**Background**

We make catering machines and sell them from a catalogue to café chains and small shops. Several customers now run unstaffed cafés and want a six-axis robot arm that carries cups between dispenser, drink machines and hatch. It stands on a counter behind glass, and a switched door keeps people out while it moves.

**Goals**

- Rated payload 5 kg at 850 mm, measured from shoulder to wrist. The daily load is a filled cup of up to 0.6 kg, 300 drinks a day.
- Joint speed 180°/s.
- Return a cup to the same spot within 1 mm.
- Lift, carry upright and set down tapered paper cups: 60 mm across the base, 90 mm across the rim, 110 mm tall.
- Customers can see from outside that it is working.
- A failed joint is exchanged on site within an hour.

**Constraints**

- About 300 arms a year. Factory cost 6,000 dollars, without the control equipment.
- At most 30 kg with its base, for two people to lift. Base no larger than 450 x 400 mm.
- 48 V DC, 200 W in typical use.
- Tool face to ISO 9409-1-50-4-M6, so that customers can fit other tools.
- 5 to 40 °C, steam and coffee splashes, wiped down daily. Nothing outside may catch a cloth.
- If power fails, every joint must stop and hold its load. Staff must be able to free a joint by hand. Robot safety to ISO 10218-1.
- We have machine and sheet-metal shops and an assembly room. Regular suppliers cover forging, casting, extrusion, plastics, rubber, springs, gears, electronics, heat treatment and coating.

## Design

**What the shoulder has to hold**

Fully stretched, the tool face lies 63 mm beyond the wrist, 0.913 m from the shoulder. With its centre there, 5 kg asks 5 x 9.81 x 0.913 = 45 Nm. I estimate 10 kg of arm ahead of the shoulder at a mean 0.57 m, another 56 Nm. So J2 holds about 101 Nm with 5 kg. With a cup 1.08 m out, and its holder, it is about 66 Nm. The cup is the all-day load and must lie within the gear's rating.

**Where the six joints go**

| Choice | Taken | Rejected, and why |
|---|---|---|
| Fourth axis | forearm roll, housing at the elbow | third housing at the wrist: 1.3 kg moved 0.36 m out adds 4.6 Nm to J2 and J3 |
| Gear | strain wave, 100:1 | planetary: 5 arcminutes of backlash is 1.6 mm at the cup, over the 1 mm allowed |
| Base | bolted down | free-standing: the centre of gravity can lie 101 / 314 N = 0.32 m out, past the 0.2 m half depth allowed |
| Supply and battery | box apart | in the base: the arm is put at 27 kg, and I reckon 5 kg for the box |
| Housings | castings | solid stock: a 118 x 127 x 129 block is 5.2 kg each, mostly chips |

The links are 490 and 360 mm, together 850. The upper arm stands 135 aside of J1, and the elbow brings the forearm back by the same 135, so it swings in J1's plane. The roll wrist has a cost: J4 and J6 come parallel when the wrist is straight, and paths must avoid that.

**Shared joint sizes for six axes**

J1 to J3 share one size of gear, motor and brake, and J4 to J6 a smaller one, so 300 arms need 900 of each. That serves the cost and the spares, though the larger gear that J2 turns out to need cuts the shared large ones to 600. The flexspline is held and the rigid ring drives, so the motor makes 101 turns to one.

| Axis | Worst standing need | Gear, rated / peak |
|---|---|---|
| J1 | none; 87 Nm brings about 7.8 kg m² to speed in 0.3 s | 87 / 204 Nm |
| J2 | 101 Nm with 5 kg, 66 with a cup | 87 / 204 Nm |
| J3 | 31 Nm | 87 / 204 Nm |
| J4 | 5 kg at 118 mm, J6 at 100: 7.1 Nm | 10 / 34 Nm |
| J5 | 5 kg at 63 mm: 3.1 Nm | 10 / 34 Nm |
| J6 | none if centred; 2.9 Nm with 5 kg 60 mm off axis, about as far as J4 allows | 10 / 34 Nm |

At 180°/s a motor turns at 3,030 rpm. There 470 W gives 1.48 Nm, or 150 Nm at the joint before losses; 100 W gives 32 Nm. Both exceed the gears' rated torque. One crossed roller bearing per joint takes the tilt. At J1 that is a couple of about 101 / 0.089 = 1.1 kN across the roller circle. J4's smaller bearing takes J3's torque as tilt, at peak up to 204 / 0.053 = 3.8 kN. Both ratings are to be confirmed with the supplier.

**Carrying peak torque through the joints**

Eight M5 on a 100 circle hold each large housing to its bearing. At 5.5 Nm they clamp 44 kN, and with friction of 0.1 hold 220 Nm. That is only 8% above the 204 peak, on an assumed friction, so it isn't shown: the torque at which a sample slips has to be measured, and drive pins added if it falls short.

The J3 to J4 joint is harder, since J3's torque enters a small housing. Twelve M3 on a 68 circle hold only 24 kN x 0.1 x 0.034 = 82 Nm. Six Ø3 pins therefore take all of it: 204 / (6 x 0.034) = 1 kN each, 141 MPa in shear. Their holes are reamed through both pieces together, or the pins would not all enter and bear.

The upper tube is Ø94 x 3. With 5 kg at full stretch, its bending adds 0.11 mm of sag at the tool. The forearm's Ø61 x 2.5 section would give 0.5 mm there.

**Stopping when the power fails**

A spring pushes a solenoid's pin between the arms of a star on the rotor shaft. Locked solid, the star would stop the rotor at once and load the gear with the shock, so it slips between sprung friction washers. In the large joints two linings give 2 x 0.35 x 170 N x 15.25 mm = 1.8 Nm, or 183 Nm at the joint: above the 101 standing load, below the gear's peak. Friction varies, so each of these clutches is shimmed to slip at 180 to 200 Nm. The wrists slip at 15 to 30 Nm. Before the pin catches, the star can turn up to 60°, which is 0.6° at the joint and 11 mm at the cup. That stays open: the buyer must say whether a cup may drop so far, and if not, the star needs more arms. A release button on each cap frees its joint, with a held key on the control box if the 48 V is off.

**Getting a cup on and off**

A passive C-shaped fork needs no wires or drive. Its 85 bore catches the cup below the rim. Its mouth, 71.5 between the rounded tips, passes the cup only where that is narrower, below 42 mm from the counter. So the 10 thick fork must sink until its underside is below 32. The tool disc and J6 housing hang 38 below the tool axis; a straight fork would stop 33 above the counter, even with the disc touching it. A cranked neck drops the fork 35, and its underside is then 2 below the disc.

**Pieces and processes**

| Pieces | Material | Process |
|---|---|---|
| Housings | A356 | sand cast round one core, then milled; 1.5 stock on machined faces |
| Caps | ABS | injection moulded, 2 wall, 1° draft |
| Cap gaskets | EPDM sponge | cut from sheet |
| Foot, collars, arm tubes, adapter, J3 and J4 output rings, tool flange and disc | 6061-T6 | turned, drilled; collars also milled |
| Bearing plates, motor cases, encoder bridges | 6061-T6 | turned, drilled; bridges also milled |
| Other output rings, output tubes | stainless 303 | turned; tubes ground |
| Rotor shafts | 42CrMo4 | turned, milled, hardened, ground |
| Brake stars | spring steel | laser cut |
| Friction washers | stainless 304, lined; phosphor bronze | laser cut |
| Bearing retainers | S355 | laser cut, countersunk |
| Fork and neck | 6061-T6 | milled from plate |
| Port cover | 5052-H32 | laser cut, long edges bevelled |
| Plinth cover, frame | S235 | laser cut, folded; cover corners welded |
| Boards | FR4 | reflow soldered |

Gears, motors, bearings, seals, solenoids, encoder rings, plugs and light strips are bought. The strips run along both tubes and show customers that the arm is working. Collisions are sensed from motor current, which saves six torque sensors.

**Steam outside, wires inside**

All wiring runs inside, through 16 and 10 mm bores on the joint axes. Five loose strands carry 48 V, 0 V, standby, brake rail and CAN from board to board, with a bow in each branch for twist. None pass J6. Lip seals close the gears, an O-ring each housing, and a 2 mm sponge gasket, squeezed to 1.28, each cap. The arm has no fan.

**Building and exchanging a joint**

Each module stacks up on its output ring and is run in on the bench. It slides into its housing, eight screws go in from the rear, then the drive board, the plugs and the cap. Service reverses this: with cap and board off, the module leaves whole. J2's module includes the J1 housing, and J5's the J6 housing, so exchanging either opens two joints. The adapter and J4 housing stay a pair.

**Check against the brief**

| Target | Verdict |
|---|---|
| 5 kg at 850 mm | missed for continuous work: J2 needs 101 Nm against 87 rated. Within peak, so for passing moves only. J2 must get the next larger gear, rated above 101 Nm, with a ring and housing to suit, and the elbow must make up any change in the 135 offset; what this third module size adds in weight and cost has to be worked out. The model below still lacks this gear, and that holds up its release. J4's rating also allows the load's centre no more than 80 mm ahead of the tool face |
| Cup of 0.6 kg, 300 drinks a day | J2 within its rating at 66 Nm; life to be tested |
| 180°/s | met by motor power at rated torque |
| Return within 1 mm | to be tested |
| Cups, 60 to 90 mm | met on size; spilling to be tested |
| Visible working state | met, strips on both tubes |
| Joint exchange in an hour | to be tested |
| 30 kg | 27 kg estimated without J2's larger gear and housing, which leaves 3 kg for them; to be weighed |
| Base 450 x 400 mm | met, 396 x 354 |
| 48 V, 200 W | 48 V met; draw to be tested |
| ISO 9409-1-50-4-M6 | screws, pin and recess met; centred by the recess, without the outer pilot |
| 5 to 40 °C, steam, splashes, no snags | cables inside. A cloth would catch on light strips with square ends, 4 high, so theirs have end caps that slope down to the tube. A plain port cover 28 wide would stand over 2 out of the collar's round at its corners; at 22, with its long edges bevelled, it lies within, and only its domed screw heads stand 0.6 out. Sealing and motor heat to be tested |
| Stop and hold, free by hand, ISO 10218-1 | slip torque exceeds load, 183 Nm against 101 at J2; whether a cup may drop 11 mm first is for the buyer to say; how far a joint slips on from full speed must be worked out, then tested. ISO 10218-1 is still open: the performance level of the stop circuits has to be assessed |
| 6,000 dollars | not costed: suppliers' prices and our own hours, with J2's larger gear, have to be added up before release; served by shared module sizes, castings, the passive fork and no torque sensors |

Other weak spots: the strands' life at a full ±360° is unproven, and needs a twisting test before release. The shoulder passes 25 mm over the plinth, enough for a finger, because the door is open when staff free J1 by hand; a plinth 12 higher would leave 13 and could pinch one. A hand needs more room, so the glass and door switch must still keep people out while the arm moves. J2's larger housing will hang lower, and the plinth's top must then come down by as much again.

design.py (build123d, millimetres) builds the pieces and their assembly, and ends with product, the parts list, where each made piece names the folder of its shop programs. Its other words: bodies: what moves as one, the first standing still; joins: how the copies of a body hold; joints: a tree, each at 0 in the pose drawn; couples: gears, screws, belts and cables; cables: drawn only; order: each copy with the way it comes from, and how far; show: about six seconds of the product at work; stands: false if it is held, hung or bolted down; mounted: what a wall, door or bench holds; carries: the load of its use; yearly: how many are made in a year; spec: the ratings, loads, sizes and flows of such a product; drives: what moves each axis; tools: tool points with their payload; unit: two parts of one bought reducer or screw; tolerances: datums, sizes and fits that matter, by piece. Part 1 of 3:

FILE: design.py
"""Six-axis barista arm, 5 kg at 850 mm, with its cup fork and plinth."""

from dataclasses import dataclass, replace
from functools import cache, partial
from math import atan2, cos, degrees, dist, radians, sin, sqrt, tan
from types import SimpleNamespace

from build123d import *


# ---- Axes ----
SHOULDER_HEIGHT = 169
UPPER_ARM = 490
FOREARM = 360
POSE = (210.5, 0, -140.5, 139, -51, 25)  # J1 to J6, from the arm standing straight up
TRAVEL = (360, 360, 165, 360, 360, 360)  # to each side of that posture
RATIO = 100
SPEED = 180

# ---- Fits and standard sizes ----
EDGE = 0.5  # lead-in chamfer
FINE_EDGE = 0.3
PILOT_PLAY = 0.04  # on diameter, off the spigot
PRESS = 0.04  # on diameter, on the ground shaft
RETAINED = 0.03  # on diameter, for retaining compound
STATOR_BOND = 0.15  # on diameter, for hot-cured epoxy
BEARING_SLIDE = 0.02  # G6
BEARING_FIT = 0.01  # k5
BEARING_GRIP = 0.01  # M7
BOND = 0.3  # on diameter, for epoxy
GEAR_PLAY = 0.01  # on diameter, in the ground pilots between gear and main bearing
TRACK_RELIEF = 0.1  # on diameter, so that a bearing passes a seal's track
LASER_PLAY = 0.25  # on diameter, at a laser-cut edge
RUNNING_GAP = 0.5  # between a housing and its output
SENSOR_ROOM = 1.5  # an angle sensor and its air gap, set on a gauge to 0.05
SETTING = 0.5  # how far an encoder ring can slide each way while it is set
DRILL_POINT = 140
PITCH = {2: 0.4, 2.5: 0.45, 3: 0.5, 4: 0.7, 5: 0.8, 6: 1, 20: 1.5}
CLEAR = {2: 2.4, 2.5: 2.9, 3: 3.4, 4: 4.5, 5: 5.5, 8: 9}
HEAD = {2.5: 4.5, 3: 5.5, 4: 7, 5: 8.5}
KEY = {2.5: 2, 3: 2.5, 4: 3, 5: 4}
LOW_KEY = {2: 1.3, 3: 2, 4: 2.5}  # in countersunk and button heads
COUNTERBORE = {2.5: 5, 3: 6, 4: 7.5}
COUNTERSINK = 2.24  # ISO 10642 head, in diameters

# ---- The two joint sizes ----
# A housing's origin is where its own axis (z, toward the cap) crosses its branch (x).
# What goes into it is measured along z from the housing's front face.
class JointSize(SimpleNamespace):
    __hash__ = object.__hash__


LARGE = JointSize(
    name="Large", radius=59, front=62, top=72, branch=68, branch_radius=58.5, wall=4,
    seam=49, seam_slope=17, blends=((-1, 3.5, 32), (1, 8, 32)),
    bolt=4, bolt_circle=106, pilot=96, pilot_depth=4, lip=13, dowel=3, ring=5, bolt_length=12,
    cap_bolt=3, well=6.2, boss=5.5,
    limiter=(4.5, 6), retainer_d=66, retainer_circle=58, snap_ring=(24, 27.5, 1.2),
    gear=25, seat=1.5, spline_d=85, spline=12, cup_d=64, spline_circle=76, spline_bolts=16, spline_bolt_length=30,
    bearing_d=110, race_d=89, inner=18, outer=28, skirt=3.5, roller=6, seal=(85, 100, 6),
    brim=3, brim_bore=92, plate=4, shelf=6, shelf_bore=90, shelf_circle=100, shelf_bolt=5, shelf_bolt_length=25, spot=9,
    case_bolt=3, case_bolt_length=16, stator_d=85, stator_bore=53, stator=27, winding=5, rotor_bore=30,
    ball=(25, 37, 7), ball_name=6805, ball_inner=28.8, grease_seal=(25, 32, 4), nose_seal=(24, 32, 4), shaft_bore=20, flats=22.5,
    tube_d=19, tube_bore=16, tube_ball=(25, 32, 4), tube_ball_name=6705, tube_ball_inner=27.5, case_wall=6,
    star=(18, 22, 1.9), star_arm=5, washer=1.52, lining=1, clutch_spring=(0.6, 1.1, 1.4), clutch_newtons=170, shim=(32, 0.5), clip=(22.9, 31.3, 1.2),
    solenoid=(20, 16, 13), plunger=5, stroke=4, magnet_d=45, track=18.4, post=3, post_circle=78, posts=(20, 12),
    bridge_width=40, bridge_bore=64, bridge_bolt_length=25, lead_hole=13, lead_radius=34,
    board_radius=44, board_flat=42, drop=49, power_d=2.5, lead_d=2, pipe=19,
    watts=470, rated=87, peak=204,
)
SMALL = JointSize(
    name="Small", radius=38, front=45, top=48, branch=49, branch_radius=37.5, wall=3.5,
    seam=27, seam_slope=18, blends=((-1, 5, 14),),
    bolt=3, bolt_circle=68, pilot=60, pilot_depth=3, lip=10, dowel=2, ring=6, bolt_length=12,
    cap_bolt=2.5, well=5.2, boss=4.2,
    limiter=(3.8, 5), retainer_d=44, retainer_circle=36, snap_ring=(16.2, 19.7, 1.2),
    gear=14, seat=0, spline_d=50, spline=7, cup_d=36, spline_circle=44, spline_bolts=8, spline_bolt_length=16,
    bearing_d=70, race_d=53, inner=11, outer=17, skirt=2, roller=4, seal=(50, 58, 4),
    brim=2.5, brim_bore=56, plate=3, shelf=5, shelf_bore=55, shelf_circle=62, shelf_bolt=3, shelf_bolt_length=20, spot=6.2,
    case_bolt=2.5, case_bolt_length=12, stator_d=50, stator_bore=31, stator=16, winding=3.5, rotor_bore=20,
    ball=(17, 26, 5), ball_name=6803, ball_inner=19.9, grease_seal=(17, 23, 3), nose_seal=(16, 22, 3), shaft_bore=13, flats=15,
    tube_d=12, tube_bore=10, tube_ball=(15, 21, 4), tube_ball_name=6702, tube_ball_inner=17.2, case_wall=5,
    star=(11.5, 15, 1.21), star_arm=4, washer=0.76, lining=0, clutch_spring=(0.35, 0.55, 0.85), clutch_newtons=74, shim=(22, 0.3), clip=(15.2, 22.2, 1),
    solenoid=(16, 10, 8), plunger=3, stroke=3, magnet_d=34.5, track=13.5, post=2.5, post_circle=44, posts=(13, 10),
    bridge_width=26, bridge_bore=37, bridge_bolt_length=20, lead_hole=7, lead_radius=19.5,
    board_radius=32, board_flat=29, drop=33, power_d=1.6, lead_d=1.3, pipe=14,
    watts=100, rated=10, peak=34,
)
MAGNET_DISC = 1.7
BEARING_FLOAT = 0.8  # how far the open bore runs on behind the tube's bearing
RETAINER = 1.9
RETAINER_NIP = 0.1  # by which the front rotor bearing stands out of its seat
RETAINER_SCREW, RETAINER_SCREWS = 2, 4
SNAP_ROOM = 2  # in the bearing plate, for the shaft's snap ring
SPRING_PLAY = 0.4  # on diameter, in a disc spring
BOARD = 1.6
BOARD_ROOM = 3.5  # under the drive board
for m in (LARGE, SMALL):
    m.spline_end = m.seat + m.spline
    m.inner_end = m.spline_end + m.inner
    m.outer_start = m.seat + m.skirt
    m.outer_end = m.outer_start + m.outer
    m.brim_end = m.outer_end + m.brim
    m.plate_end = m.brim_end + m.plate
    m.spigot_end = m.plate_end + 1.5
    m.shelf_start = m.plate_end + m.plate
    m.shelf_end = m.shelf_start + m.shelf
    m.retainer_start = m.spigot_end - RETAINER
    m.front_ball = m.retainer_start - m.ball[2]
    m.hub_start = m.front_ball - SNAP_ROOM - 1.2 - m.grease_seal[2]
    m.stator_start = m.spigot_end + 1.5
    m.stack_start = m.stator_start + m.winding
    m.stack_end = m.stator_start + m.stator - m.winding
    m.rear_ball = m.stator_start + m.stator + 1.5
    m.case_end = m.rear_ball + m.case_wall
    m.spring_start = m.rear_ball + m.ball[2]
    m.hub_end = m.spring_start + 2.5
    m.clutch_start = m.hub_end + 0.5
    m.star_start = m.clutch_start + m.washer + m.lining
    m.star_end = m.star_start + m.star[2]
    m.clutch_end = m.star_end + m.lining + m.washer
    m.shim_start = m.clutch_end + 2 * m.clutch_spring[1]
    m.clip_start = m.shim_start + m.shim[1]
    m.clip_end = m.clip_start + m.clip[2]
    m.shaft_nose = m.ball[0] - 1
    m.reader = m.case_end + m.posts[0]
    m.shaft_end = m.magnet_end = m.reader - SENSOR_ROOM
    m.output_magnet = m.reader + BOARD + SENSOR_ROOM
    m.tube_ball_start = m.output_magnet + MAGNET_DISC + SETTING
    m.tube_ball_end = m.tube_ball_start + m.tube_ball[2]
    m.tube_end = m.tube_ball_end - SETTING
    m.driver = m.reader + BOARD + m.posts[1]
    m.bridge_end = m.driver - BOARD_ROOM
    m.case_d = m.shelf_bore - 0.6
    m.bridge_pilot = m.shelf_bore - 4
    m.seal_track = m.ball[0] - TRACK_RELIEF
    m.shaft_start = m.seat + 1
    m.seal_floor = m.seat - m.nose_seal[2]
    m.shaft_tip = m.seal_floor + 1
    m.seal_land = m.shaft_nose - 0.03
    m.magnet_seat = m.rotor_bore - 0.05
    m.case_bore = m.stator_d + STATOR_BOND

TUBE_START = -7
BRANCH_BOLTS = 12
SHELF_BOLTS = 8
GEAR_PILOT = 1
BRIDGE_PILOT = 1.5
DOWEL_ANGLE = 15
DOWEL_LENGTH = 6
DOWEL_PROUD = 2
DOWEL_POSITION = 0.02  # the zone's diameter
CAST_STOCK = 1.5
CAST_FILLET = 2
BEARING_ROOM = 0.2  # round the main bearing
HOUSING_CORD = 1.5  # of the O-ring on the main bearing
HOUSING_GROOVE = (2, 1.15)  # its width, and its floor's distance from the bearing
SHELF_NOTCH = (14.5, 33.5, 4.75)  # width, reach and corner radius, for the small solenoid
BOSS_PAD = (6.5, 6)  # reach and width of the cast pad on the small housing's rear cap boss
MARKS = (-3, 0, 3)  # the ticks by which a joint's zero is read
MARK_WIDTH, MARK_LENGTH, MARK_DEPTH = 0.8, 7, 0.3
CORNER_HALF_WIDTH = 35  # the small housing's square shoulder, at the branch face
CORNER_RADIUS = 10
CAP_WALL = 2
WELL_WALL = 1.2
CAP_DRAFT = 1
CAP_EDGE = 3
BEVEL_START = 35  # half the flat band of the large cap
BEVEL_ANGLE = 30
LIMITER_FLANGE = 0.5
GASKET = 2  # closed-cell EPDM sponge, 25 kPa at 25%, with an acrylic adhesive on its underside
SEAM_GAP = 0.64 * GASKET
LARGE.cap_screws = [(50 * cos(radians(a)), 50 * sin(radians(a))) for a in (56, 141, -141, -56)]
SMALL.cap_screws = [(-30, 0), (35, 25), (35, -25)]
LARGE.lamps, LARGE.button = [(29, 26), (35, 26), (29, -27)], (38, -26)
SMALL.lamps, SMALL.button = [(22, 25), (27, 25), (27, -25)], (-17, 0)
LARGE.dishes = [(LARGE.button, 13)]
SMALL.dishes = [(SMALL.button, 9)]
LARGE.scoops, SMALL.scoops = [], [((-24, 0), 13, 2), ((35, -16), 8, 3.5)]  # open to the rim: inner end, width and corner radius
DISH_DEPTH = 0.8
LAMP_D = 3
BUTTON_D = 7
BUTTON_KEY = 5
BUTTON_LENGTH, BUTTON_STROKE, BUTTON_WIRE = 8, 0.8, 1
BUTTON_LOOP = 4.5  # the release lead's height over its plug
POST_ANGLES = (52, 128, 232, 308)
SOLENOID_ANGLE = 90
SOLENOID_EAR = 3
LEAD_ANGLE = 260
STAR_ARMS = 6
WAVE_SPRING = 0.7  # fitted height
BOARD_NOTCH = 6
HEAT_PAD, HEAT_PAD_X = (20, 24, 4), 25  # under the large board's transistors
CABLE_BEND = 3.2  # in diameters
CABLE_BOW = 8  # sideways, as slack in each branch
CONTROL_CORE, CAN_PAIR = 1.3, 1.6
BOARD_PLUG = (6, 3.5)
PLUGS = {  # length, width and height; the pins' places along it; their holes
    "Power plug": SimpleNamespace(size=(10, 5, 9), pins=(-2.5, 2.5), hole=1.8),
    "Wrist power plug": SimpleNamespace(size=(8.5, 4.5, 8), pins=(-1.75, 1.75), hole=1.2),
    "Motor plug": SimpleNamespace(size=(13, 5, 9), pins=(-4.2, 0, 4.2), hole=1.6),
    "Wrist motor plug": SimpleNamespace(size=(7.5, 4, 8), pins=(-2, 0, 2), hole=0.8),
    "Bus plug": SimpleNamespace(size=(9.5, 4, 6), pins=(-3, -1, 1, 3), hole=0.8),
    "Signal plug": SimpleNamespace(size=(5.5, 4, 6), pins=(-1, 1), hole=0.8),
}
LARGE.sockets = {  # plug, x, y and turn on the drive board
    "bore power": ("Power plug", -20, -10, 90), "bore data": ("Bus plug", -20, 11, 90), "wrist power": ("Wrist power plug", -31, -2, 90),
    "branch power": ("Power plug", 15, 19, 0), "branch data": ("Bus plug", 33, 20, 0), "motor": ("Motor plug", 38, 0, 90), "brake": ("Signal plug", -14, 35, 0),
    "light 1": ("Signal plug", 22, -19, 0), "light 2": ("Signal plug", 21, -24, 0), "release": ("Signal plug", 24, -14, 0),
}
SMALL.sockets = {
    "bore power": ("Wrist power plug", -13, -9, 90), "bore data": ("Bus plug", -13, 10, 90),
    "branch power": ("Wrist power plug", 13, 10, 0), "branch data": ("Bus plug", 23, 17, 0), "motor": ("Wrist motor plug", 26, 0, 90), "brake": ("Signal plug", -21, 15, 0),
    "light 1": ("Signal plug", 22, -16, 0), "light 2": ("Signal plug", 21, -21, 0), "release": ("Signal plug", -21, -15, 0),
}
LARGE.button_loop = [(10, -9), (10, 14), (31, 14), (31, -6), (40, -11), (39, -18.5)]  # the release lead's corners over the drive board
SMALL.button_loop = [(-11, -26), (13, -26), (19, -8), (19, 2), (7, -6), (-9, -4)]
LARGE.reader_socket, SMALL.reader_socket = (12, -33), (6, -21)

# ---- Links ----
UPPER_TUBE_D = 94
UPPER_TUBE_WALL = 3
UPPER_COLLAR = 24
FOREARM_TUBE_D = 61
FOREARM_TUBE_WALL = 2.5
FOREARM_COLLAR = 15
WRIST_COLLAR = 47
LARGE.collar = SimpleNamespace(tube=UPPER_TUBE_D, bore=UPPER_TUBE_D - 2 * UPPER_TUBE_WALL, flange=4, cone=104, spigot=20, flute=10)
SMALL.collar = SimpleNamespace(tube=FOREARM_TUBE_D, bore=FOREARM_TUBE_D - 2 * FOREARM_TUBE_WALL, flange=4, cone=66, spigot=15, flute=6.4)
TUBE_PIN = 3
COLLAR_SEAT = 2.5  # under the heads in a small collar
ELBOW_RING = 9
ELBOW_RING_D = 115
ELBOW_CIRCLE = 108
ELBOW_ADAPTER = 24
ADAPTER_BORE = 54
ADAPTER_COUNTERBORE = 5
DRIVE_PIN = (3, 20)
DRIVE_PIN_DEPTH = 6  # in the J4 housing
DRIVE_PIN_ANGLES = (45, 105, 165)  # to each side
DRIVE_PIN_PILOT = 2.5  # drilled in each piece before the two are joined
CLOCKING_HOLE = 2.2  # in the adapter, loose on the dowel that lines up the pilot holes
FOREARM_RING = 8
UPPER_TUBE = UPPER_ARM - 2 * (LARGE.branch + UPPER_COLLAR)
FOREARM_TUBE = FOREARM - SMALL.front - FOREARM_RING - FOREARM_COLLAR - WRIST_COLLAR - SMALL.branch
PORT_ANGLE = 90
PORT_FLAT = 28
PORT_HEIGHT = 27
PORT_COVER = (22, 36, 1.9)
PORT_BEVEL = (6, 16)  # half the cover's flat band, and the slope beside it, which keeps within the collar's round
PORT_WINDOW = 14
PORT_RING = (15, 1.5)  # O-ring, bore and cord
PORT_RECESS = 1.2
PORT_SCREWS = 24
STRIP = (8, 4)
STRIP_END = (0.3, 20)  # the height at which an end cap starts, and its slope
STRIP_LEAD, STRIP_HOLE = 2, 5
STRIP_FEED = 30  # from the tube's end to the hole under each light strip

# ---- Tool flange and cup holder ----
TOOL_FLANGE = 18
TOOL_D = 76
ISO_CIRCLE, ISO_RECESS, ISO_RECESS_DEPTH, ISO_PIN = 50, 31.5, 6, 6  # ISO 9409-1-50-4-M6, centred by its recess
TOOL_PIN, TOOL_PIN_DEPTH = 10, 6.5
FLANGE_PLUG = (22, 4)
DISC_SPIGOT = 5.5  # it enters before the pin does
DISC = 15
DISC_CIRCLE = 66
DISC_COUNTERBORE = 5
NECK_WIDTH = 34
NECK_STUB = 14
NECK_DROP = 35
NECK_SLOPE = 60
NECK_BEND = 8.5
NECK_END = 80
NECK_SCREWS = 16
FORK_THICKNESS = 10
FORK_REACH = 152  # from the disc's face to the cup's axis
FORK_OUTSIDE = 108
FORK_INSIDE = 85
FORK_LEAD_IN = 1
FORK_MOUTH = 70
FORK_FLARE = 30

# ---- Foot and plinth ----
FOOT_D, FOOT_FLANGE, FOOT_CIRCLE, FOOT_PIN = 173, 14, 150, 6
FOOT_HEIGHT = SHOULDER_HEIGHT - LARGE.front - LARGE.ring
FOOT_BORE = 102
CONNECTOR_HEIGHT, CONNECTOR_FACE = 45, 56
PLINTH_WIDTH = 396
PLINTH_NOSE = 172
PLINTH_FRONT = 198
PLINTH_SIDE = 84
PLINTH_BACK = 156
PLINTH_TOP = 85  # 25 under the shoulder, so that a finger isn't pinched
PLINTH_GAP = 5
PLINTH_SLOT = 128
PLINTH_SHEET = 2.28
PLINTH_BEND = 2
PLINTH_SEAM = 0.2  # between two walls, before welding
PLINTH_HOLE = 4.5  # wide, since the holes lie across bends
PLINTH_LAP = PLINTH_TOP - PLINTH_GAP - PLINTH_SHEET - PLINTH_BEND - PLINTH_SEAM  # the height over which the walls meet
FRAME_SHEET = 3.42
FRAME_BEND = 3
FRAME_WIDTH = 36
FRAME_TAB = (30, 28)
FRAME_SCREW = 3
FRAME_SCREW_HEIGHT = 17
FRAME_FRONT_TABS = 62
FRAME_REAR_TABS = 172
FRAME_INSET = PLINTH_SHEET + FRAME_SHEET + FRAME_BEND
FRAME_ANCHORS = [(side * x, y) for side in (1, -1) for x, y in ((172, 110), (172, -60), (30, -172))]


# ---- Modelling aids ----
@dataclass(frozen=True)
class Holes:
    """Like holes in a face whose z points out of the metal. kind: drill, flat (flat-bottomed), tap or ream."""

    what: str
    face: Plane
    spots: list
    d: float
    depth: float
    kind: str = "drill"
    through: bool = False
    sink: float = 0
    counterbore: tuple = ()

    @property
    def core(self):
        """The drill's diameter."""
        return round(self.d - {"tap": PITCH.get(self.d), "ream": 0.2}.get(self.kind, 0), 2)

    @property
    def core_depth(self):
        """How deep the drill's full diameter goes."""
        return self.depth + (0 if self.through else {"tap": 2 * PITCH.get(self.d, 0), "ream": 0.6}.get(self.kind, 0))

    def seats(self, sunk=0):
        """Where the fasteners of these holes bear."""
        sunk += self.counterbore[1] if self.counterbore else 0
        return [self.face.location * Pos(x, y, -sunk) for x, y in self.spots]


def polar(radius, angle):
    return radius * cos(radians(angle)), radius * sin(radians(angle))


def circle_of(count, diameter, start=0):
    return [polar(diameter / 2, start + k * 360 / count) for k in range(count)]


def facing_up(z):
    return Plane.XY.offset(z)


def facing_down(z):
    return Plane((0, 0, z), x_dir=(1, 0, 0), z_dir=(0, 0, -1))


def broken(outline):
    """The corners (radius, z) of a half section given as (diameter, z) or (diameter, z, chamfer)."""
    corners, points = [Vector(p[0] / 2, p[1]) for p in outline], []
    for k, p in enumerate(outline):
        here = corners[k]
        beside = (corners[k - 1], corners[(k + 1) % len(corners)])
        points += [here + (other - here).normalized() * p[2] for other in beside] if len(p) > 2 else [here]
    return [(p.X, p.Y) for p in points]


def half_section(outline):
    with BuildSketch(Plane.XZ) as section:
        with BuildLine():
            Polyline(broken(outline), close=True)
        make_face()
    return section.sketch


def sleeve(bore, outside, start, end, edge=0):
    """The half section of a plain ring."""
    corners = [(bore, start), (outside, start), (outside, end), (bore, end)]
    return [(*p, edge) if edge and p[0] else p for p in corners]


def hole_shape(h):
    outline = [(0, 0)]
    if h.sink:
        outline += [(h.sink, 0), (h.d, (h.d - h.sink) / 2)]
    elif h.counterbore:
        outline += [(h.counterbore[0], 0), (h.counterbore[0], -h.counterbore[1]), (h.d, -h.counterbore[1])]
    else:
        outline += [(h.d, 0)]
    outline += [(h.d, -h.depth)]
    if h.core_depth > h.depth:
        outline += [(h.core, -h.depth), (h.core, -h.core_depth)]
    point = 0 if h.through or h.kind == "flat" else h.core / 2 / tan(radians(DRILL_POINT / 2))
    with BuildPart() as hole:
        revolve(half_section(outline + [(0, -h.core_depth - point)]), Axis.Z)
    return hole.part


def drill(groups):
    """Cuts groups of holes in the piece that is being built."""
    for h in groups:
        shape = hole_shape(h)
        with Locations([h.face.location * Pos(*spot) for spot in h.spots]):
            add(shape, mode=Mode.SUBTRACT)


def zero_marks(radius, start, end, axis=Axis.Z):
    """Ticks on both sides of a round piece, from start to end along its axis; each is a face and its two ends there."""
    faces = [Plane((0, side * radius, 0), x_dir=axis.direction, z_dir=(0, side, 0)) for side in (1, -1)]
    return [(face, (start, across), (end, across)) for face in faces for across in MARKS]


def engrave(marks):
    """Cuts ticks in the piece that is being built."""
    for face, (start, across), (end, _) in marks:
        with BuildSketch(face, mode=Mode.PRIVATE) as tick:
            with Locations(((start + end) / 2, across)):
                SlotCenterToCenter(abs(end - start), MARK_WIDTH)
        extrude(tick.sketch, amount=-MARK_DEPTH, mode=Mode.SUBTRACT)


# ---- Hole patterns that several pieces share ----
def branch_threads(m, face, depth=None, circle=None):
    return Holes("branch threads", face, circle_of(BRANCH_BOLTS, circle or m.bolt_circle), m.bolt, depth or m.bolt + 5, "tap", through=bool(depth))


def branch_countersinks(m, face, depth):
    return Holes("branch screws", face, circle_of(BRANCH_BOLTS, m.bolt_circle), CLEAR[m.bolt], depth, through=True, sink=COUNTERSINK * m.bolt)


def dowel_hole(m, face, depth=DOWEL_LENGTH - DOWEL_PROUD, way=1):
    return Holes("dowel hole", face, [polar(m.bolt_circle / 2, way * DOWEL_ANGLE)], m.dowel, depth, "ream")


def drive_pins(face, depth=DRIVE_PIN_DEPTH, through=False):
    """Six pins take J3's peak torque into the J4 housing without the screws' friction, at 1 kN each. Their holes are reamed through both pieces at once."""
    spots = [polar(SMALL.bolt_circle / 2, side * angle) for side in (1, -1) for angle in DRIVE_PIN_ANGLES]
    return Holes("drive pin holes", face, spots, DRIVE_PIN[0], depth, "ream", through, sink=DRIVE_PIN[0] + 2 * FINE_EDGE)


def gear_spots(diameter, count=SHELF_BOLTS):
    return circle_of(count, diameter, 180 / count)


def shelf_clearance(m, face, depth, wider=0):
    return Holes("housing screws", face, gear_spots(m.shelf_circle), CLEAR[m.shelf_bolt] + wider, depth, through=True)


def case_clearance(m, face, depth, d=None):
    return Holes("case screws", face, circle_of(2, m.shelf_circle, 90), d or CLEAR[m.case_bolt], depth, through=True)


# ---- Housings and caps ----
def branch_face(m):
    return Plane((m.branch, 0, 0), x_dir=(0, 0, 1), z_dir=(1, 0, 0))


def seam_face(m):
    return Plane(Pos(0, 0, m.seam) * Rot(0, -m.seam_slope, 0))


def seam_height(m, x):
    return m.seam + x * tan(radians(m.seam_slope))


def boss_height(m, x):
    """The level at which the cap bears on the boss at x."""
    return round(min(seam_height(m, x - 8) - 1, m.top - 15))


def blend_sections(m, way, throat, side):
    """Sections of the fillet between barrel and branch, which widens from the throat to the sides."""
    sink, sections = 0.15, []
    for angle in range(5, 176, 10):
        r = throat + (side - throat) * cos(radians(angle)) ** 2
        y, z = polar(m.branch_radius - sink + r, way * angle)
        ball = Vector(sqrt((m.radius - sink + r) ** 2 - y * y), y, z)
        to_branch, to_barrel = Vector(0, -y, -z).normalized(), Vector(-ball.X, -y, 0).normalized()
        middle = (to_branch + to_barrel).normalized()
        a, b, root = ball + to_branch * r, ball + to_barrel * r, ball + middle * (r / middle.dot(to_branch) + 2)
        sections.append(Face(Wire([Edge.make_three_point_arc(a, ball + middle * r, b), Edge.make_line(b, root), Edge.make_line(root, a)])))
    return sections


def shoulder_plan(m, inset=0, end=0, crown=0.7):
    """The square shoulder between a small housing's barrel and its branch face."""
    start, far = (6, m.branch_radius - 0.2 - inset), (m.branch - 0.9 - end, CORNER_HALF_WIDTH - inset)
    with BuildSketch() as plan:
        Polygon((start[0], -start[1]), (far[0], -far[1]), (far[0] + crown, 0), far, start, align=None)  # crowned for draft
        fillet(plan.vertices().filter_by(lambda v: abs(v.X - far[0]) < 0.01), CORNER_RADIUS - inset)
    return plan.sketch


@cache
def housing_skin(m, stock=0):
    """The outer body of a housing, with stock on its three end faces."""
    with BuildPart() as skin:
        with BuildSketch(facing_up(-m.front - stock).rotated((0, 0, 180))):
            Circle(m.radius)
        extrude(amount=m.front + m.top + 3 * stock)
        with BuildSketch(Plane.YZ):
            Circle(m.branch_radius)
        extrude(amount=m.branch + stock)
        for blend in m.blends:
            loft(blend_sections(m, *blend))
        if m is SMALL:
            extrude(shoulder_plan(m), amount=m.top + 2 * stock)
        split(bisect_by=seam_face(m).offset(stock), keep=Keep.BOTTOM)
    return skin.part


@cache
def housing_room(m):
    """The cored inside of a housing, running out of its three mouths, less the shelf and the cap's bosses."""
    inside, reach = 2 * (m.radius - m.wall), 25
    mouth = m.bearing_d - 2 * CAST_STOCK + 2 * BEARING_ROOM
    start, step, rear, end = -m.front - reach, m.shelf_start - m.front, m.shelf_end - m.front + 1, m.top + reach
    with BuildPart() as shelf:
        *corners, rear_edge = sleeve(m.shelf_bore - 2 * CAST_STOCK, 2 * m.radius - 1, step - CAST_STOCK, rear)
        revolve(half_section([*corners, (*rear_edge, 3.5)]), Axis.Z)
    with BuildPart() as room:
        revolve(half_section([(0, start), (mouth, start), (mouth, step), (m.shelf_bore, step), (m.shelf_bore, rear), (inside, rear), (inside, end), (0, end)]), Axis.Z)
        fillet(room.edges().filter_by_position(Axis.Z, rear - 0.1, rear + 0.1).sort_by(SortBy.LENGTH)[-1], CAST_FILLET)
        with BuildSketch(Plane.YZ):
            Circle(mouth / 2 - 0.5)
        extrude(amount=m.branch - m.lip + 0.5)
        with BuildSketch(Plane.YZ):
            Circle(m.pilot / 2 - CAST_STOCK)
        extrude(amount=m.branch + reach)
        if m is SMALL:
            extrude(Pos(0, 0, 2) * shoulder_plan(m, m.wall + 1, m.lip - 2.5, -3), amount=m.top + reach - 2)
        add(shelf.part, mode=Mode.SUBTRACT)
        for x, y in m.cap_screws:
            away = dist((0, 0), (x, y))
            root = step if away < m.radius else m.branch_radius / 2
            with BuildSketch(facing_up(root)):
                with Locations((x + 2 * x / away, y + 2 * y / away)):
                    Circle(m.boss if away < m.radius else m.boss + 2.5)
                    if m is SMALL and away < m.radius:
                        Rectangle(*BOSS_PAD, align=(Align.MIN, Align.CENTER))
            extrude(amount=boss_height(m, x) + 1 - root, mode=Mode.SUBTRACT)
    return room.part


def housing_bores(m):
    """The milled bores, as (face, diameter, depth)."""
    front = facing_down(-m.front)
    # The small motor case slides along the rear cap boss
    end = m.front + boss_height(m, m.cap_screws[0][0]) if m is SMALL else m.shelf_end
    return SimpleNamespace(bearing=(front, m.bearing_d + 2 * BEARING_ROOM, m.shelf_start), shelf=(front, m.shelf_bore, end + 1.5), pilot=(branch_face(m), m.pilot, m.pilot_depth + 1))


def housing_holes(m):
    shelf, over = facing_down(m.shelf_start - m.front), 1 + CAST_FILLET
    bosses = [(facing_up(boss_height(m, x)), [(x, y)]) for x, y in m.cap_screws]
    return SimpleNamespace(
        front=[shelf_clearance(m, shelf, m.shelf + 1, 0.3), case_clearance(m, shelf, m.shelf + over, HEAD[m.case_bolt] + 0.3)],  # the case screws' heads clock the housing
        branch=[branch_threads(m, branch_face(m)), dowel_hole(m, branch_face(m))],
        pins=[drive_pins(branch_face(m))] if m is SMALL else [],  # J5's and J6's stay pilot holes, and are drawn like J4's
        rear=[Holes("spot faces on the shelf", facing_up(m.shelf_end - m.front + over), gear_spots(m.shelf_circle), m.spot, over, "flat")]
        + [Holes("spot face on a boss", face.offset(1), spot, m.well + 3.3, 1, "flat") for face, spot in bosses]
        + [Holes("cap thread", face, spot, m.cap_bolt, 7, "tap") for face, spot in bosses],
    )


def housing_groove(m):
    """The O-ring's groove, ahead of the branch's window: diameter, start and end from the front face."""
    start = m.outer_start + 0.7
    return m.bearing_d + 2 * HOUSING_GROOVE[1], start, start + HOUSING_GROOVE[0]


def housing_marks(m):
    return zero_marks(m.radius, -m.front, MARK_LENGTH - m.front) + zero_marks(m.branch_radius, m.branch, m.branch - MARK_LENGTH, Axis.X)


def housing(m):
    bores, holes = housing_bores(m), housing_holes(m)
    with BuildPart() as piece:
        add(housing_skin(m))
        add(housing_room(m), mode=Mode.SUBTRACT)
        for face, diameter, depth in vars(bores).values():
            with BuildSketch(face):
                Circle(diameter / 2)
            extrude(amount=-depth, mode=Mode.SUBTRACT)
        for face, diameter, depth in (bores.bearing, bores.pilot):
            with Locations(face):
                Cone(diameter / 2 - EDGE, diameter / 2 + EDGE, 2 * EDGE, align=(Align.CENTER, Align.CENTER, Align.MAX), mode=Mode.SUBTRACT)
        groove, start, end = housing_groove(m)
        revolve(half_section(sleeve(m.bearing_d, groove, start - m.front, end - m.front)), Axis.Z, mode=Mode.SUBTRACT)
        if m is SMALL:
            with BuildSketch(facing_up(m.shelf_start - m.front)):
                RectangleRounded(*SHELF_NOTCH, align=(Align.CENTER, Align.MIN))
            extrude(amount=m.shelf + 1 + CAST_FILLET, mode=Mode.SUBTRACT)
        drill(holes.front + holes.branch + holes.pins + holes.rear)
        engrave(housing_marks(m))
    return piece.part


def cap_plan(m, inset=0):
    """The outline of a cap from above: round, or a D on the small housing."""
    radius = m.radius - inset
    with BuildSketch() as plan:
        if m is LARGE:
            Circle(radius)
        else:
            far = (m.branch - 0.5 - inset, CORNER_HALF_WIDTH - inset)
            side = polar(radius, degrees(atan2(far[1], far[0]) + atan2(sqrt(far[0] ** 2 + far[1] ** 2 - radius**2), radius)))
            with BuildLine():
                ThreePointArc(side, (-radius, 0), (side[0], -side[1]))
                Polyline((side[0], -side[1]), (far[0], -far[1]), far, side)
            make_face()
            fillet(plan.vertices().group_by(Axis.X)[-1], CORNER_RADIUS - inset)
    return plan.sketch


@cache
def cap_body(m, inset=0):
    """A cap's outer body, or with an inset its hollow, reaching down past the seam."""
    base, top = seam_height(m, -m.radius) - 2, m.top - inset
    with BuildPart() as body:
        extrude(facing_up(base) * cap_plan(m, inset), amount=top - base)
        draft(body.faces().filter_by(Plane.XY, reverse=True), facing_up(base), CAP_DRAFT)
        if m is LARGE:
            for side in (1, -1):
                split(bisect_by=Plane(Pos(0, side * BEVEL_START, m.top) * Rot(-side * BEVEL_ANGLE, 0, 0)).offset(-inset), keep=Keep.BOTTOM)
        roof = body.faces().filter_by(GeomType.PLANE).filter_by(lambda f: f.normal_at().Z > 0.5)
        rim = [e for e in roof.edges() if m is SMALL or e.geom_type != GeomType.LINE]
        fillet(rim, CAP_EDGE - inset)
    return body.part


def cap_well(m, x, y, wall=0):
    """The drafted well that takes a cap screw, or with a wall the tube round it."""
    floor = boss_height(m, x) + (0 if wall else CAP_WALL)
    d = m.well + 2 * wall
    with BuildPart() as well:
        with Locations((x, y, floor)):
            Cone(d / 2, d / 2 + (m.top + 1 - floor) * tan(radians(0.6)), m.top + 1 - floor, align=(Align.CENTER, Align.CENTER, Align.MIN))
    return well.part


def cap_holes(m):
    roof = facing_up(m.top)
    return [
        *[Holes("screw sleeve", facing_up(boss_height(m, x) + CAP_WALL), [(x, y)], m.limiter[0], CAP_WALL, through=True) for x, y in m.cap_screws],
        *[Holes("dish", roof, [spot], d, DISH_DEPTH, "flat") for spot, d in m.dishes],
        Holes("lamps", roof, m.lamps, LAMP_D, CAP_WALL, through=True),
        Holes("brake release", roof, [m.button], BUTTON_D, CAP_WALL, through=True),
    ]


def cap_scoop(m, spot, width, corner):
    """A shallow recess in the roof, from a spot out over the nearer rim."""
    with BuildPart() as scoop:
        with BuildSketch(facing_up(m.top)):
            with Locations(spot):
                RectangleRounded(m.radius / 2, width, corner, align=(Align.MIN if spot[0] > 0 else Align.MAX, Align.CENTER))
        extrude(amount=DISH_DEPTH, both=True)
    return scoop.part


def cap(m):
    with BuildPart() as tubes:
        for x, y in m.cap_screws:
            add(cap_well(m, x, y, WELL_WALL))
        split(bisect_by=facing_up(m.top - 1), keep=Keep.BOTTOM)
        if m is LARGE:
            for side in (1, -1):
                split(bisect_by=Plane(Pos(0, side * BEVEL_START, m.top - 1) * Rot(-side * BEVEL_ANGLE, 0, 0)), keep=Keep.BOTTOM)
    with BuildPart() as piece:
        add(cap_body(m))
        add(cap_body(m, CAP_WALL), mode=Mode.SUBTRACT)
        split(bisect_by=seam_face(m).offset(SEAM_GAP), keep=Keep.TOP)
        add(tubes.part)
        for x, y in m.cap_screws:
            add(cap_well(m, x, y), mode=Mode.SUBTRACT)
        for scoop in m.scoops:
            add(cap_scoop(m, *scoop), mode=Mode.SUBTRACT)
        drill(cap_holes(m))
    return piece.part


# ---- Output rings ----
def ring_outline(m, outside, thickness, front):
    """An output ring: its front as given, then the rim, and the seats of rigid ring, nose seal and output tube."""
    hub, rim = m.spline_d + 5, m.seat + 1.5
    return [
        *front, (outside, -thickness, FINE_EDGE), (outside, -RUNNING_GAP, FINE_EDGE), (hub, -RUNNING_GAP), (hub, rim, FINE_EDGE),
        (m.spline_d + PILOT_PLAY, rim, FINE_EDGE), (m.spline_d + PILOT_PLAY, m.seat), (m.nose_seal[1], m.seat, FINE_EDGE), (m.nose_seal[1], m.seal_floor),
        (m.tube_d, m.seal_floor, FINE_EDGE), (m.tube_d, TUBE_START), (m.tube_bore, TUBE_START),
    ]


def spline_threads(m, depth, through=True):
    return Holes("gear threads", facing_up(m.seat), gear_spots(m.spline_circle, m.spline_bolts), m.bolt, depth, "tap", through)


def output_ring(m):
    """The ring that is screwed to the foot or to the branch of another housing."""
    end = -m.ring - m.pilot_depth
    front = [(m.tube_bore, end, 1), (m.pilot - PILOT_PLAY, end, EDGE), (m.pilot - PILOT_PLAY, -m.ring)]
    face, thickness = facing_up(-RUNNING_GAP), m.ring - RUNNING_GAP
    holes = [branch_countersinks(m, face, thickness), spline_threads(m, m.seat - end), dowel_hole(m, facing_down(-m.ring), DOWEL_PROUD + 0.2, way=-1)]
    return ring_outline(m, 2 * m.radius, m.ring, front), holes


def ring_marks(m, length=MARK_LENGTH):
    return zero_marks(m.radius, -RUNNING_GAP, -length)


def elbow_ring():
    m, face, thickness = LARGE, facing_up(-RUNNING_GAP), ELBOW_RING - RUNNING_GAP
    holes = [branch_threads(m, face, thickness, ELBOW_CIRCLE), spline_threads(m, m.seat + ELBOW_RING), dowel_hole(m, facing_down(-ELBOW_RING), way=-1)]
    return ring_outline(m, ELBOW_RING_D - PILOT_PLAY, ELBOW_RING, [(m.tube_bore, -ELBOW_RING, 1)]), holes


def forearm_ring():
    m, face, thickness = SMALL, facing_up(-RUNNING_GAP), FOREARM_RING - RUNNING_GAP
    end, spigot = -FOREARM_RING - m.pilot_depth, m.collar.bore - 6 - PILOT_PLAY
    holes = [branch_threads(m, face, thickness), spline_threads(m, 6, through=False), dowel_hole(m, facing_down(-FOREARM_RING))]
    return ring_outline(m, 2 * m.radius, FOREARM_RING, [(m.tube_bore, end, 1), (spigot, end, EDGE), (spigot, -FOREARM_RING)]), holes


def tool_flange():
    face, recess = facing_down(-TOOL_FLANGE), ISO_RECESS_DEPTH - TOOL_FLANGE
    floor = recess + FLANGE_PLUG[1]
    front = [(SMALL.tube_bore, floor, EDGE), (FLANGE_PLUG[0], floor), (FLANGE_PLUG[0], recess, FINE_EDGE), (ISO_RECESS, recess), (ISO_RECESS, -TOOL_FLANGE, EDGE)]
    holes = [
        spline_threads(SMALL, 6, through=False),
        Holes("ISO 9409 threads", face, circle_of(4, ISO_CIRCLE, 45), 6, 10, "tap"),
        Holes("ISO 9409 pin hole", face, [(0, ISO_CIRCLE / 2)], ISO_PIN, TOOL_PIN_DEPTH, "ream"),
        Holes("cup holder threads", face, circle_of(4, DISC_CIRCLE, 45), 4, 8, "tap"),
    ]
    return ring_outline(SMALL, TOOL_D, TOOL_FLANGE, front), holes


def elbow_adapter():
    """Covers the J3 output ring and carries the J4 housing."""
    face, end = 1 - ELBOW_ADAPTER, -ELBOW_ADAPTER - SMALL.pilot_depth
    spigot, boss, outside, bore = SMALL.pilot - PILOT_PLAY, 2 * SMALL.radius, 2 * LARGE.radius, ADAPTER_BORE
    outline = [
        (bore, end, EDGE), (spigot, end, EDGE), (spigot, -ELBOW_ADAPTER), (boss, -ELBOW_ADAPTER), (boss, face), (outside, face, EDGE), (outside, -RUNNING_GAP, FINE_EDGE),
        (ELBOW_RING_D, -RUNNING_GAP, EDGE), (ELBOW_RING_D, -ELBOW_RING), (bore, -ELBOW_RING, EDGE),
    ]
    holes = [
        Holes("elbow screws", facing_down(face), circle_of(BRANCH_BOLTS, ELBOW_CIRCLE), CLEAR[4], -ELBOW_RING - face, through=True, counterbore=(COUNTERBORE[4], ADAPTER_COUNTERBORE)),
        Holes("J4 screws", facing_up(-ELBOW_RING), circle_of(BRANCH_BOLTS, SMALL.bolt_circle), CLEAR[3], ELBOW_ADAPTER - ELBOW_RING, through=True, counterbore=(COUNTERBORE[3], ADAPTER_COUNTERBORE)),
        dowel_hole(LARGE, facing_up(-ELBOW_RING)),
        replace(dowel_hole(SMALL, facing_down(-ELBOW_ADAPTER), DOWEL_PROUD + 0.2, way=-1), what="clocking hole", d=CLOCKING_HOLE, kind="drill"),
        drive_pins(facing_up(-ELBOW_RING), ELBOW_ADAPTER - ELBOW_RING, through=True),  # open to the rear for drill and reamer; the J3 output ring shuts the pins in
    ]
    return outline, holes


def foot():
    m, neck = LARGE, FOOT_HEIGHT - LARGE.lip
    outside = 2 * m.radius
    outline = [
        (FOOT_BORE, 0, 1), (FOOT_D, 0, EDGE), (FOOT_D, FOOT_FLANGE, 2), (outside, FOOT_FLANGE, 4), (outside, FOOT_HEIGHT, EDGE),
        (m.pilot, FOOT_HEIGHT, EDGE), (m.pilot, neck), (FOOT_BORE, neck - 3),
    ]
    rear = Plane((0, CONNECTOR_FACE, CONNECTOR_HEIGHT), x_dir=(0, 0, 1), z_dir=(0, 1, 0))
    holes = [
        Holes("mounting holes", facing_up(FOOT_FLANGE), circle_of(4, FOOT_CIRCLE, 45), CLEAR[8], FOOT_FLANGE, through=True),
        Holes("connector thread", rear, [(0, 0)], 20, 8, "tap", through=True),
        Holes("connector spot face", rear.offset(3), [(0, 0)], 28, 3, "flat"),
        Holes("pin holes", facing_down(0), circle_of(2, FOOT_CIRCLE), FOOT_PIN, 8, "ream"),
        branch_threads(m, facing_up(FOOT_HEIGHT)),
        dowel_hole(m, facing_up(FOOT_HEIGHT)),
    ]
    return outline, holes


def turned(outline, holes=(), marks=()):
    """A turned piece with its holes."""
    with BuildPart() as piece:
        revolve(half_section(outline), Axis.Z)
        drill(holes)
        engrave(marks)
    return piece.part


# ---- Tubes and collars ----
def collar(m, length, pilot=True):
    """A fluted cone on a flange; its spigot is bonded and pinned in the tube."""
    c = m.collar
    bore, spigot, end, rim = c.bore - 6, c.bore - BOND, length + c.spigot, 2 * m.branch_radius
    front = [(m.pilot - 6, 6), (m.pilot - 6, -m.pilot_depth, EDGE), (m.pilot - PILOT_PLAY, -m.pilot_depth, EDGE), (m.pilot - PILOT_PLAY, 0)] if pilot else [(bore, 0, EDGE)]
    outline = [*front, (rim, 0, FINE_EDGE), (rim, c.flange, FINE_EDGE), (c.cone, c.flange), (c.tube, length, FINE_EDGE), (spigot, length), (spigot, end, EDGE), (bore, end, EDGE)]
    outline += [(bore, 12)] if pilot else []
    spots, floor = circle_of(BRANCH_BOLTS, m.bolt_circle), c.flange if m is LARGE else COLLAR_SEAT
    screws = branch_countersinks(m, facing_up(floor), floor) if m is LARGE else Holes("branch screws", facing_up(floor), spots, CLEAR[m.bolt], floor, through=True)
    return outline, [screws, Holes("flutes", facing_up(length), spots, c.flute, length - floor, "flat"), dowel_hole(m, facing_down(0), DOWEL_PROUD + 0.2, way=-1)]


def cross_holes(what, diameter, heights, d, kind="drill"):
    """Holes through both walls of a tube, under its light strips."""
    faces = [Plane((side * diameter / 2, 0, 0), x_dir=(0, 0, 1), z_dir=(side, 0, 0)) for side in (1, -1)]
    return [Holes(what, face, [(z, 0) for z in heights], d, 4, kind, through=True) for face in faces]


def collar_pins(m, length):
    return cross_holes("clocking pins", m.collar.bore - BOND, [length + m.collar.spigot / 2], TUBE_PIN, "ream")


def pinned_collar(m, length, pilot=True):
    outline, holes = collar(m, length, pilot)
    return turned(outline, holes + collar_pins(m, length))


def port_face():
    return Plane((*polar(PORT_FLAT, PORT_ANGLE), PORT_HEIGHT), x_dir=(0, 0, 1), z_dir=(*polar(1, PORT_ANGLE), 0))


def port_holes():
    return [
        Holes("cover threads", port_face(), circle_of(2, PORT_SCREWS), 3, 4, "tap", through=True),
        Holes("wiring port", port_face(), [(0, 0)], PORT_WINDOW, 5, through=True, counterbore=(PORT_RING[0] + 2 * PORT_RING[1], PORT_RECESS)),
    ]


def make_wrist_collar():
    with BuildPart() as piece:
        add(pinned_collar(SMALL, WRIST_COLLAR))
        with BuildSketch(port_face()):
            Rectangle(PORT_COVER[1] + 1, SMALL.collar.cone)
        extrude(amount=10, mode=Mode.SUBTRACT)
        drill(port_holes())
    return piece.part


def make_port_cover():
    with BuildPart() as cover:
        with BuildSketch():
            RectangleRounded(PORT_COVER[1], PORT_COVER[0], 2)
            with Locations(circle_of(2, PORT_SCREWS)):
                Circle(CLEAR[3] / 2, mode=Mode.SUBTRACT)
        extrude(amount=PORT_COVER[2])
        for side in (1, -1):
            split(bisect_by=Plane(Pos(0, side * PORT_BEVEL[0], PORT_COVER[2]) * Rot(-side * PORT_BEVEL[1], 0, 0)), keep=Keep.BOTTOM)
    return cover.part


def tube_pins(m, length):
    c = m.collar
    return cross_holes("clocking pins", c.tube, [c.spigot / 2, length - c.spigot / 2], TUBE_PIN, "ream")


def arm_tube(m, length):
    c = m.collar
    return sleeve(c.bore, c.tube, 0, length, FINE_EDGE), cross_holes("strip lead", c.tube, [STRIP_FEED], STRIP_HOLE) + tube_pins(m, length)


def make_light_strip(m, length):
    with BuildPart() as strip:
        with BuildSketch():
            with Locations((m.collar.tube / 2, 0)):
                RectangleRounded(2 * STRIP[1], STRIP[0], 2.5)
            Circle(m.collar.tube / 2, mode=Mode.SUBTRACT)
        extrude(amount=length)
        for end, turn in ((0, 90 + STRIP_END[1]), (length, 90 - STRIP_END[1])):
            split(bisect_by=Plane(Pos(m.collar.tube / 2 + STRIP_END[0], 0, end) * Rot(0, turn, 0)), keep=Keep.BOTTOM)
    return strip.part


# ---- Cup holder: z points away from the flange, y up ----
def tool_disc():
    spigot = ISO_RECESS - PILOT_PLAY
    outline = [(0, -DISC_SPIGOT), (spigot, -DISC_SPIGOT, EDGE), (spigot, 0), (TOOL_D, 0, FINE_EDGE), (TOOL_D, DISC, FINE_EDGE), (0, DISC)]
    holes = [
        Holes("flange screws", facing_up(DISC), circle_of(4, DISC_CIRCLE, 45), CLEAR[4], DISC, through=True, counterbore=(COUNTERBORE[4], DISC_COUNTERBORE)),
        Holes("neck screws", facing_down(-DISC_SPIGOT), circle_of(2, NECK_SCREWS), CLEAR[4], DISC + DISC_SPIGOT, through=True, counterbore=(COUNTERBORE[4], DISC_SPIGOT + 6)),
        Holes("pin hole", facing_down(0), [(0, -ISO_CIRCLE / 2)], ISO_PIN, 5, "ream", sink=ISO_PIN + 2),
    ]
    return outline, holes

def neck_side():
    """The cranked outline of the neck, drawn with x along the tool axis and y up."""
    half, run = FORK_THICKNESS / 2, NECK_DROP / tan(radians(NECK_SLOPE))
    mitre = half * tan(radians(NECK_SLOPE / 2))
    upper = [(0, half), (NECK_STUB + mitre, half), (NECK_STUB + run + mitre, half - NECK_DROP), (NECK_END, half - NECK_DROP)]
    lower = [(0, -half), (NECK_STUB - mitre, -half), (NECK_STUB + run - mitre, -half - NECK_DROP), (NECK_END, -half - NECK_DROP)]
    with BuildSketch() as side:
        Polygon(*lower, *upper[::-1], align=None)
        for corners, radius in (((upper[2], lower[1]), NECK_BEND), ((upper[1], lower[2]), NECK_BEND + FORK_THICKNESS)):
            fillet([side.vertices().sort_by_distance((*c, 0))[0] for c in corners], radius)
    return side.sketch


def neck_holes():
    ends = Plane((0, 0, 0), x_dir=(0, 0, 1), z_dir=(-1, 0, 0)), Plane((NECK_END, -NECK_DROP, 0), x_dir=(0, 0, 1), z_dir=(1, 0, 0))
    return [Holes("end threads", end, circle_of(2, NECK_SCREWS), 4, 8.5, "tap") for end in ends]


def make_fork_neck():
    with BuildPart() as neck:
        extrude(neck_side(), amount=NECK_WIDTH / 2, both=True)
        drill(neck_holes())
    return neck.part


def fork_plan():
    """The fork about the cup's axis, open toward +x."""
    stem = FORK_REACH - NECK_END
    with BuildSketch() as plan:
        Circle(FORK_OUTSIDE / 2)
        Rectangle(stem, NECK_WIDTH, align=(Align.MAX, Align.CENTER))
        fillet(plan.vertices().filter_by(lambda v: -stem + 1 < v.X < 0), FORK_FLARE)
        Circle(FORK_INSIDE / 2, mode=Mode.SUBTRACT)
        tip = sqrt(FORK_INSIDE**2 - FORK_MOUTH**2)
        Polygon((0, 0), (tip, -FORK_MOUTH), (2 * tip, 0), (tip, FORK_MOUTH), align=None, mode=Mode.SUBTRACT)
        fillet(plan.vertices().filter_by(lambda v: v.X > 0), 2)
    return plan.sketch


def fork_holes():
    face = Plane((1 - FORK_INSIDE / 2 + 1, 0, 0), x_dir=(0, 1, 0), z_dir=(1, 0, 0))
    length = face.origin.X + FORK_REACH - NECK_END
    return [Holes("neck screws", face, circle_of(2, NECK_SCREWS), CLEAR[4], length, through=True, counterbore=(COUNTERBORE[4], length - 13))]


def make_cup_fork():
    with BuildPart() as fork:
        extrude(fork_plan(), amount=FORK_THICKNESS / 2, both=True)
        with Locations((0, 0, FORK_THICKNESS / 2)):
            Cone(FORK_INSIDE / 2 - FORK_LEAD_IN, FORK_INSIDE / 2 + FORK_LEAD_IN, 2 * FORK_LEAD_IN, align=(Align.CENTER, Align.CENTER, Align.MAX), mode=Mode.SUBTRACT)
        drill(fork_holes())
    return fork.part


# ---- Plinth ----
def plinth_corners(inset=0):
    """The plinth from above, anticlockwise from the back left corner."""
    half, nose, slant = PLINTH_WIDTH / 2 - inset, PLINTH_NOSE / 2 - inset * tan(radians(22.5)), PLINTH_SIDE - inset * tan(radians(22.5))
    left = [(-half, PLINTH_BACK - inset), (-half, -slant), (-nose, inset - PLINTH_FRONT)]
    return left + [(-x, y) for x, y in reversed(left)]


def cover_folds():
    """The edges of the flat top from which the walls fold down."""
    corners = plinth_corners(PLINTH_SHEET + PLINTH_BEND)
    back = corners[0][1]
    chain = [Vector(p) for p in [(-PLINTH_SLOT / 2, back), *corners, (PLINTH_SLOT / 2, back)]]
    return [(a + (b - a).normalized() * PLINTH_SEAM, b - (b - a).normalized() * PLINTH_SEAM) for a, b in zip(chain, chain[1:])]


def cover_laps():
    """Below its bend each wall runs on to meet the next. Slanted corners meet on their inner edges; at the rear the sides cover the back walls' edges."""
    mitre = PLINTH_SEAM + PLINTH_BEND * tan(radians(22.5)) - PLINTH_SEAM / 2 / cos(radians(22.5))
    under, over = PLINTH_BEND, PLINTH_SEAM + PLINTH_BEND + PLINTH_SHEET
    folds, laps = cover_folds(), []
    for (a, b), (c, d), (after, before) in zip(folds, folds[1:], [(under, over), *[(mitre, mitre)] * 4, (over, under)]):
        laps += [(b, b + (b - a).normalized() * after), (c - (d - c).normalized() * before, c)]
    return laps


def cover_top():
    with BuildSketch() as top:
        Polygon(*plinth_corners(PLINTH_SHEET + PLINTH_BEND), align=None)
        with Locations((0, PLINTH_BACK / 2)):
            SlotCenterToCenter(PLINTH_BACK, PLINTH_SLOT, rotation=90, mode=Mode.SUBTRACT)
    return top.sketch


def fold_section(start, end, z, sheet, radius, height, way):
    """The section of a wall that folds down (way -1) or up (1) from an edge; z is the sheet's outer face."""
    along = (end - start).normalized()
    outer = radius + sheet
    with BuildSketch(Plane((start.X, start.Y, z), x_dir=(along.Y, -along.X, 0), z_dir=along * -way)) as section:
        with Locations((0, outer)):
            Circle(outer)
            Circle(radius, mode=Mode.SUBTRACT)
        Rectangle(outer, outer, align=Align.MIN, mode=Mode.INTERSECT)
        with Locations((radius, outer)):
            Rectangle(sheet, height - outer, align=Align.MIN)
    return section.sketch


def plinth_screws(inset, d, depth, **more):
    front = Plane((0, inset - PLINTH_FRONT, FRAME_SCREW_HEIGHT), x_dir=(1, 0, 0), z_dir=(0, -1, 0))
    rear = Plane((0, PLINTH_BACK - inset, FRAME_SCREW_HEIGHT), x_dir=(1, 0, 0), z_dir=(0, 1, 0))
    return [Holes("cover screws", face, circle_of(2, 2 * x), d, depth, through=True, **more) for face, x in ((front, FRAME_FRONT_TABS), (rear, FRAME_REAR_TABS))]


def cover_countersinks():
    return plinth_screws(0, PLINTH_HOLE, PLINTH_SHEET, sink=COUNTERSINK * FRAME_SCREW)


def frame_threads():
    return plinth_screws(PLINTH_SHEET, FRAME_SCREW, FRAME_SHEET, kind="tap")


def make_plinth_cover():
    # The six corners and their reliefs are TIG welded shut and ground flush before coating; the filler isn't drawn
    with BuildPart() as cover:
        extrude(facing_up(PLINTH_TOP) * cover_top(), amount=-PLINTH_SHEET)
        for start, end in cover_folds():
            extrude(fold_section(start, end, PLINTH_TOP, PLINTH_SHEET, PLINTH_BEND, PLINTH_TOP - PLINTH_GAP, -1), amount=(end - start).length, dir=(end - start).normalized())
        for start, end in cover_laps():
            with BuildSketch(Plane((start.X, start.Y, PLINTH_GAP), x_dir=end - start, z_dir=(0, 0, 1))):
                with Locations((0, -PLINTH_BEND)):
                    Rectangle((end - start).length, PLINTH_SHEET, align=(Align.MIN, Align.MAX))
            extrude(amount=PLINTH_LAP)
        drill(cover_countersinks())
    return cover.part


def frame_folds():
    front, back, half = FRAME_INSET - PLINTH_FRONT, PLINTH_BACK - FRAME_INSET, FRAME_TAB[0] / 2
    return [(Vector(x - way * half, y), Vector(x + way * half, y)) for y, way, at in ((front, 1, FRAME_FRONT_TABS), (back, -1, FRAME_REAR_TABS)) for x in (at, -at)]


def frame_plan():
    window = plinth_corners(FRAME_INSET + FRAME_WIDTH)
    window[0], window[-1] = (window[0][0], PLINTH_BACK), (window[-1][0], PLINTH_BACK)
    with BuildSketch() as plan:
        Polygon(*plinth_corners(FRAME_INSET), align=None)
        Polygon(*window, align=None, mode=Mode.SUBTRACT)
        with Locations(FRAME_ANCHORS):
            Circle(3.3, mode=Mode.SUBTRACT)
    return plan.sketch


def make_plinth_frame():
    with BuildPart() as frame:
        extrude(frame_plan(), amount=FRAME_SHEET)
        for start, end in frame_folds():
            extrude(fold_section(start, end, 0, FRAME_SHEET, FRAME_BEND, FRAME_TAB[1], 1), amount=FRAME_TAB[0], dir=(end - start).normalized())
        drill(frame_threads())
    return frame.part


# ---- Inside a joint: made pieces ----
def retainer_spots(m):
    return circle_of(RETAINER_SCREWS, m.retainer_circle, 45)


def bearing_plate(m):
    """Clamps the flexspline's brim; holds the front rotor bearing, its retainer and the grease seal."""
    shaft, ball = m.ball[0], m.ball[1] - BEARING_GRIP
    _, seal, seal_width = m.grease_seal
    hub, brim, spigot, step = m.ball[1] + 6, m.brim_bore - PILOT_PLAY, m.case_bore - PILOT_PLAY, m.brim_end - 1
    recess, floor, web = m.retainer_d + LASER_PLAY, m.retainer_start - RETAINER_NIP, m.front_ball - SNAP_ROOM
    outline = [
        (seal, m.hub_start, FINE_EDGE), (hub, m.hub_start, EDGE), (hub, step), (brim, step, FINE_EDGE), (brim, m.brim_end), (m.bearing_d, m.brim_end, FINE_EDGE),
        (m.bearing_d, m.plate_end, FINE_EDGE), (spigot, m.plate_end), (spigot, m.spigot_end, FINE_EDGE), (recess, m.spigot_end, FINE_EDGE), (recess, floor),
        (ball, floor, FINE_EDGE), (ball, m.front_ball), (seal, m.front_ball), (seal, web), (shaft + 3, web), (shaft + 3, m.hub_start + seal_width), (seal, m.hub_start + seal_width),
    ]
    face = facing_up(m.plate_end)
    threads = Holes("retainer threads", facing_up(floor), retainer_spots(m), RETAINER_SCREW, floor - step, "tap", through=True)
    return outline, [shelf_clearance(m, face, m.plate), case_clearance(m, face, m.plate), threads]


def retainer_plan(m):
    with BuildSketch() as plan:
        Circle(m.retainer_d / 2)
        Circle((m.ball[1] - 3) / 2, mode=Mode.SUBTRACT)
    return plan.sketch


def retainer_screws(m):
    return Holes("retainer screws", facing_up(RETAINER), retainer_spots(m), CLEAR[RETAINER_SCREW], RETAINER, through=True, sink=COUNTERSINK * RETAINER_SCREW)


def bearing_retainer(m):
    """Clamps the front bearing's outer ring on the plate's shoulder, so that it takes the gear's thrust both ways."""
    with BuildPart() as retainer:
        extrude(retainer_plan(m), amount=RETAINER)
        drill([retainer_screws(m)])
    return retainer.part


def post_spots(m):
    return [polar(m.post_circle / 2, a) for a in POST_ANGLES]


def solenoid_ears(m):
    return [(m.star[1] + 6, side * (m.solenoid[1] / 2 + 3.5)) for side in (1, -1)]


def bridge_spots(m):
    return circle_of(2, m.post_circle)


def lead_spots(m):
    """Where the motor's and the brake's leads rise: radius and angle."""
    return (m.lead_radius, LEAD_ANGLE), (m.post_circle / 2 + 1, SOLENOID_ANGLE)


def motor_case(m):
    """A cup round the stator; its floor holds the rear rotor bearing and carries brake, boards and encoder bridge."""
    shaft, ball = m.ball[0], m.ball[1] + BEARING_SLIDE
    pilot, outside, hub, winding = m.shelf_bore - PILOT_PLAY, m.case_d, m.ball[1] + 4, m.stator_d - 2
    spigot, step = m.bridge_pilot - PILOT_PLAY, m.case_end - BRIDGE_PILOT - 0.5
    outline = [
        (m.case_bore, m.plate_end, FINE_EDGE), (m.bearing_d, m.plate_end, FINE_EDGE), (m.bearing_d, m.shelf_start, EDGE), (pilot, m.shelf_start), (pilot, m.shelf_end - 1),
        (outside, m.shelf_end), (outside, step, FINE_EDGE), (spigot, step), (spigot, m.case_end, EDGE),
        (hub, m.case_end), (hub, m.hub_end, FINE_EDGE), (shaft + 3, m.hub_end, FINE_EDGE),
        (shaft + 3, m.spring_start + WAVE_SPRING), (ball, m.spring_start + WAVE_SPRING), (ball, m.rear_ball, FINE_EDGE), (winding, m.rear_ball), (winding, m.stack_end), (m.case_bore, m.stack_end),
    ]
    flange, floor = facing_down(m.plate_end), facing_up(m.case_end)
    ears = [tuple(Vector(p).rotate(Axis.Z, SOLENOID_ANGLE))[:2] for p in solenoid_ears(m)]
    holes = [
        shelf_clearance(m, flange, m.plate), case_clearance(m, flange, m.plate),
        Holes("post, bridge and solenoid threads", floor, post_spots(m) + bridge_spots(m) + ears, m.post, m.case_wall, "tap", through=True),
        Holes("motor lead", floor, [polar(m.lead_radius, LEAD_ANGLE)], m.lead_hole, m.case_wall, through=True),
    ]
    return outline, holes
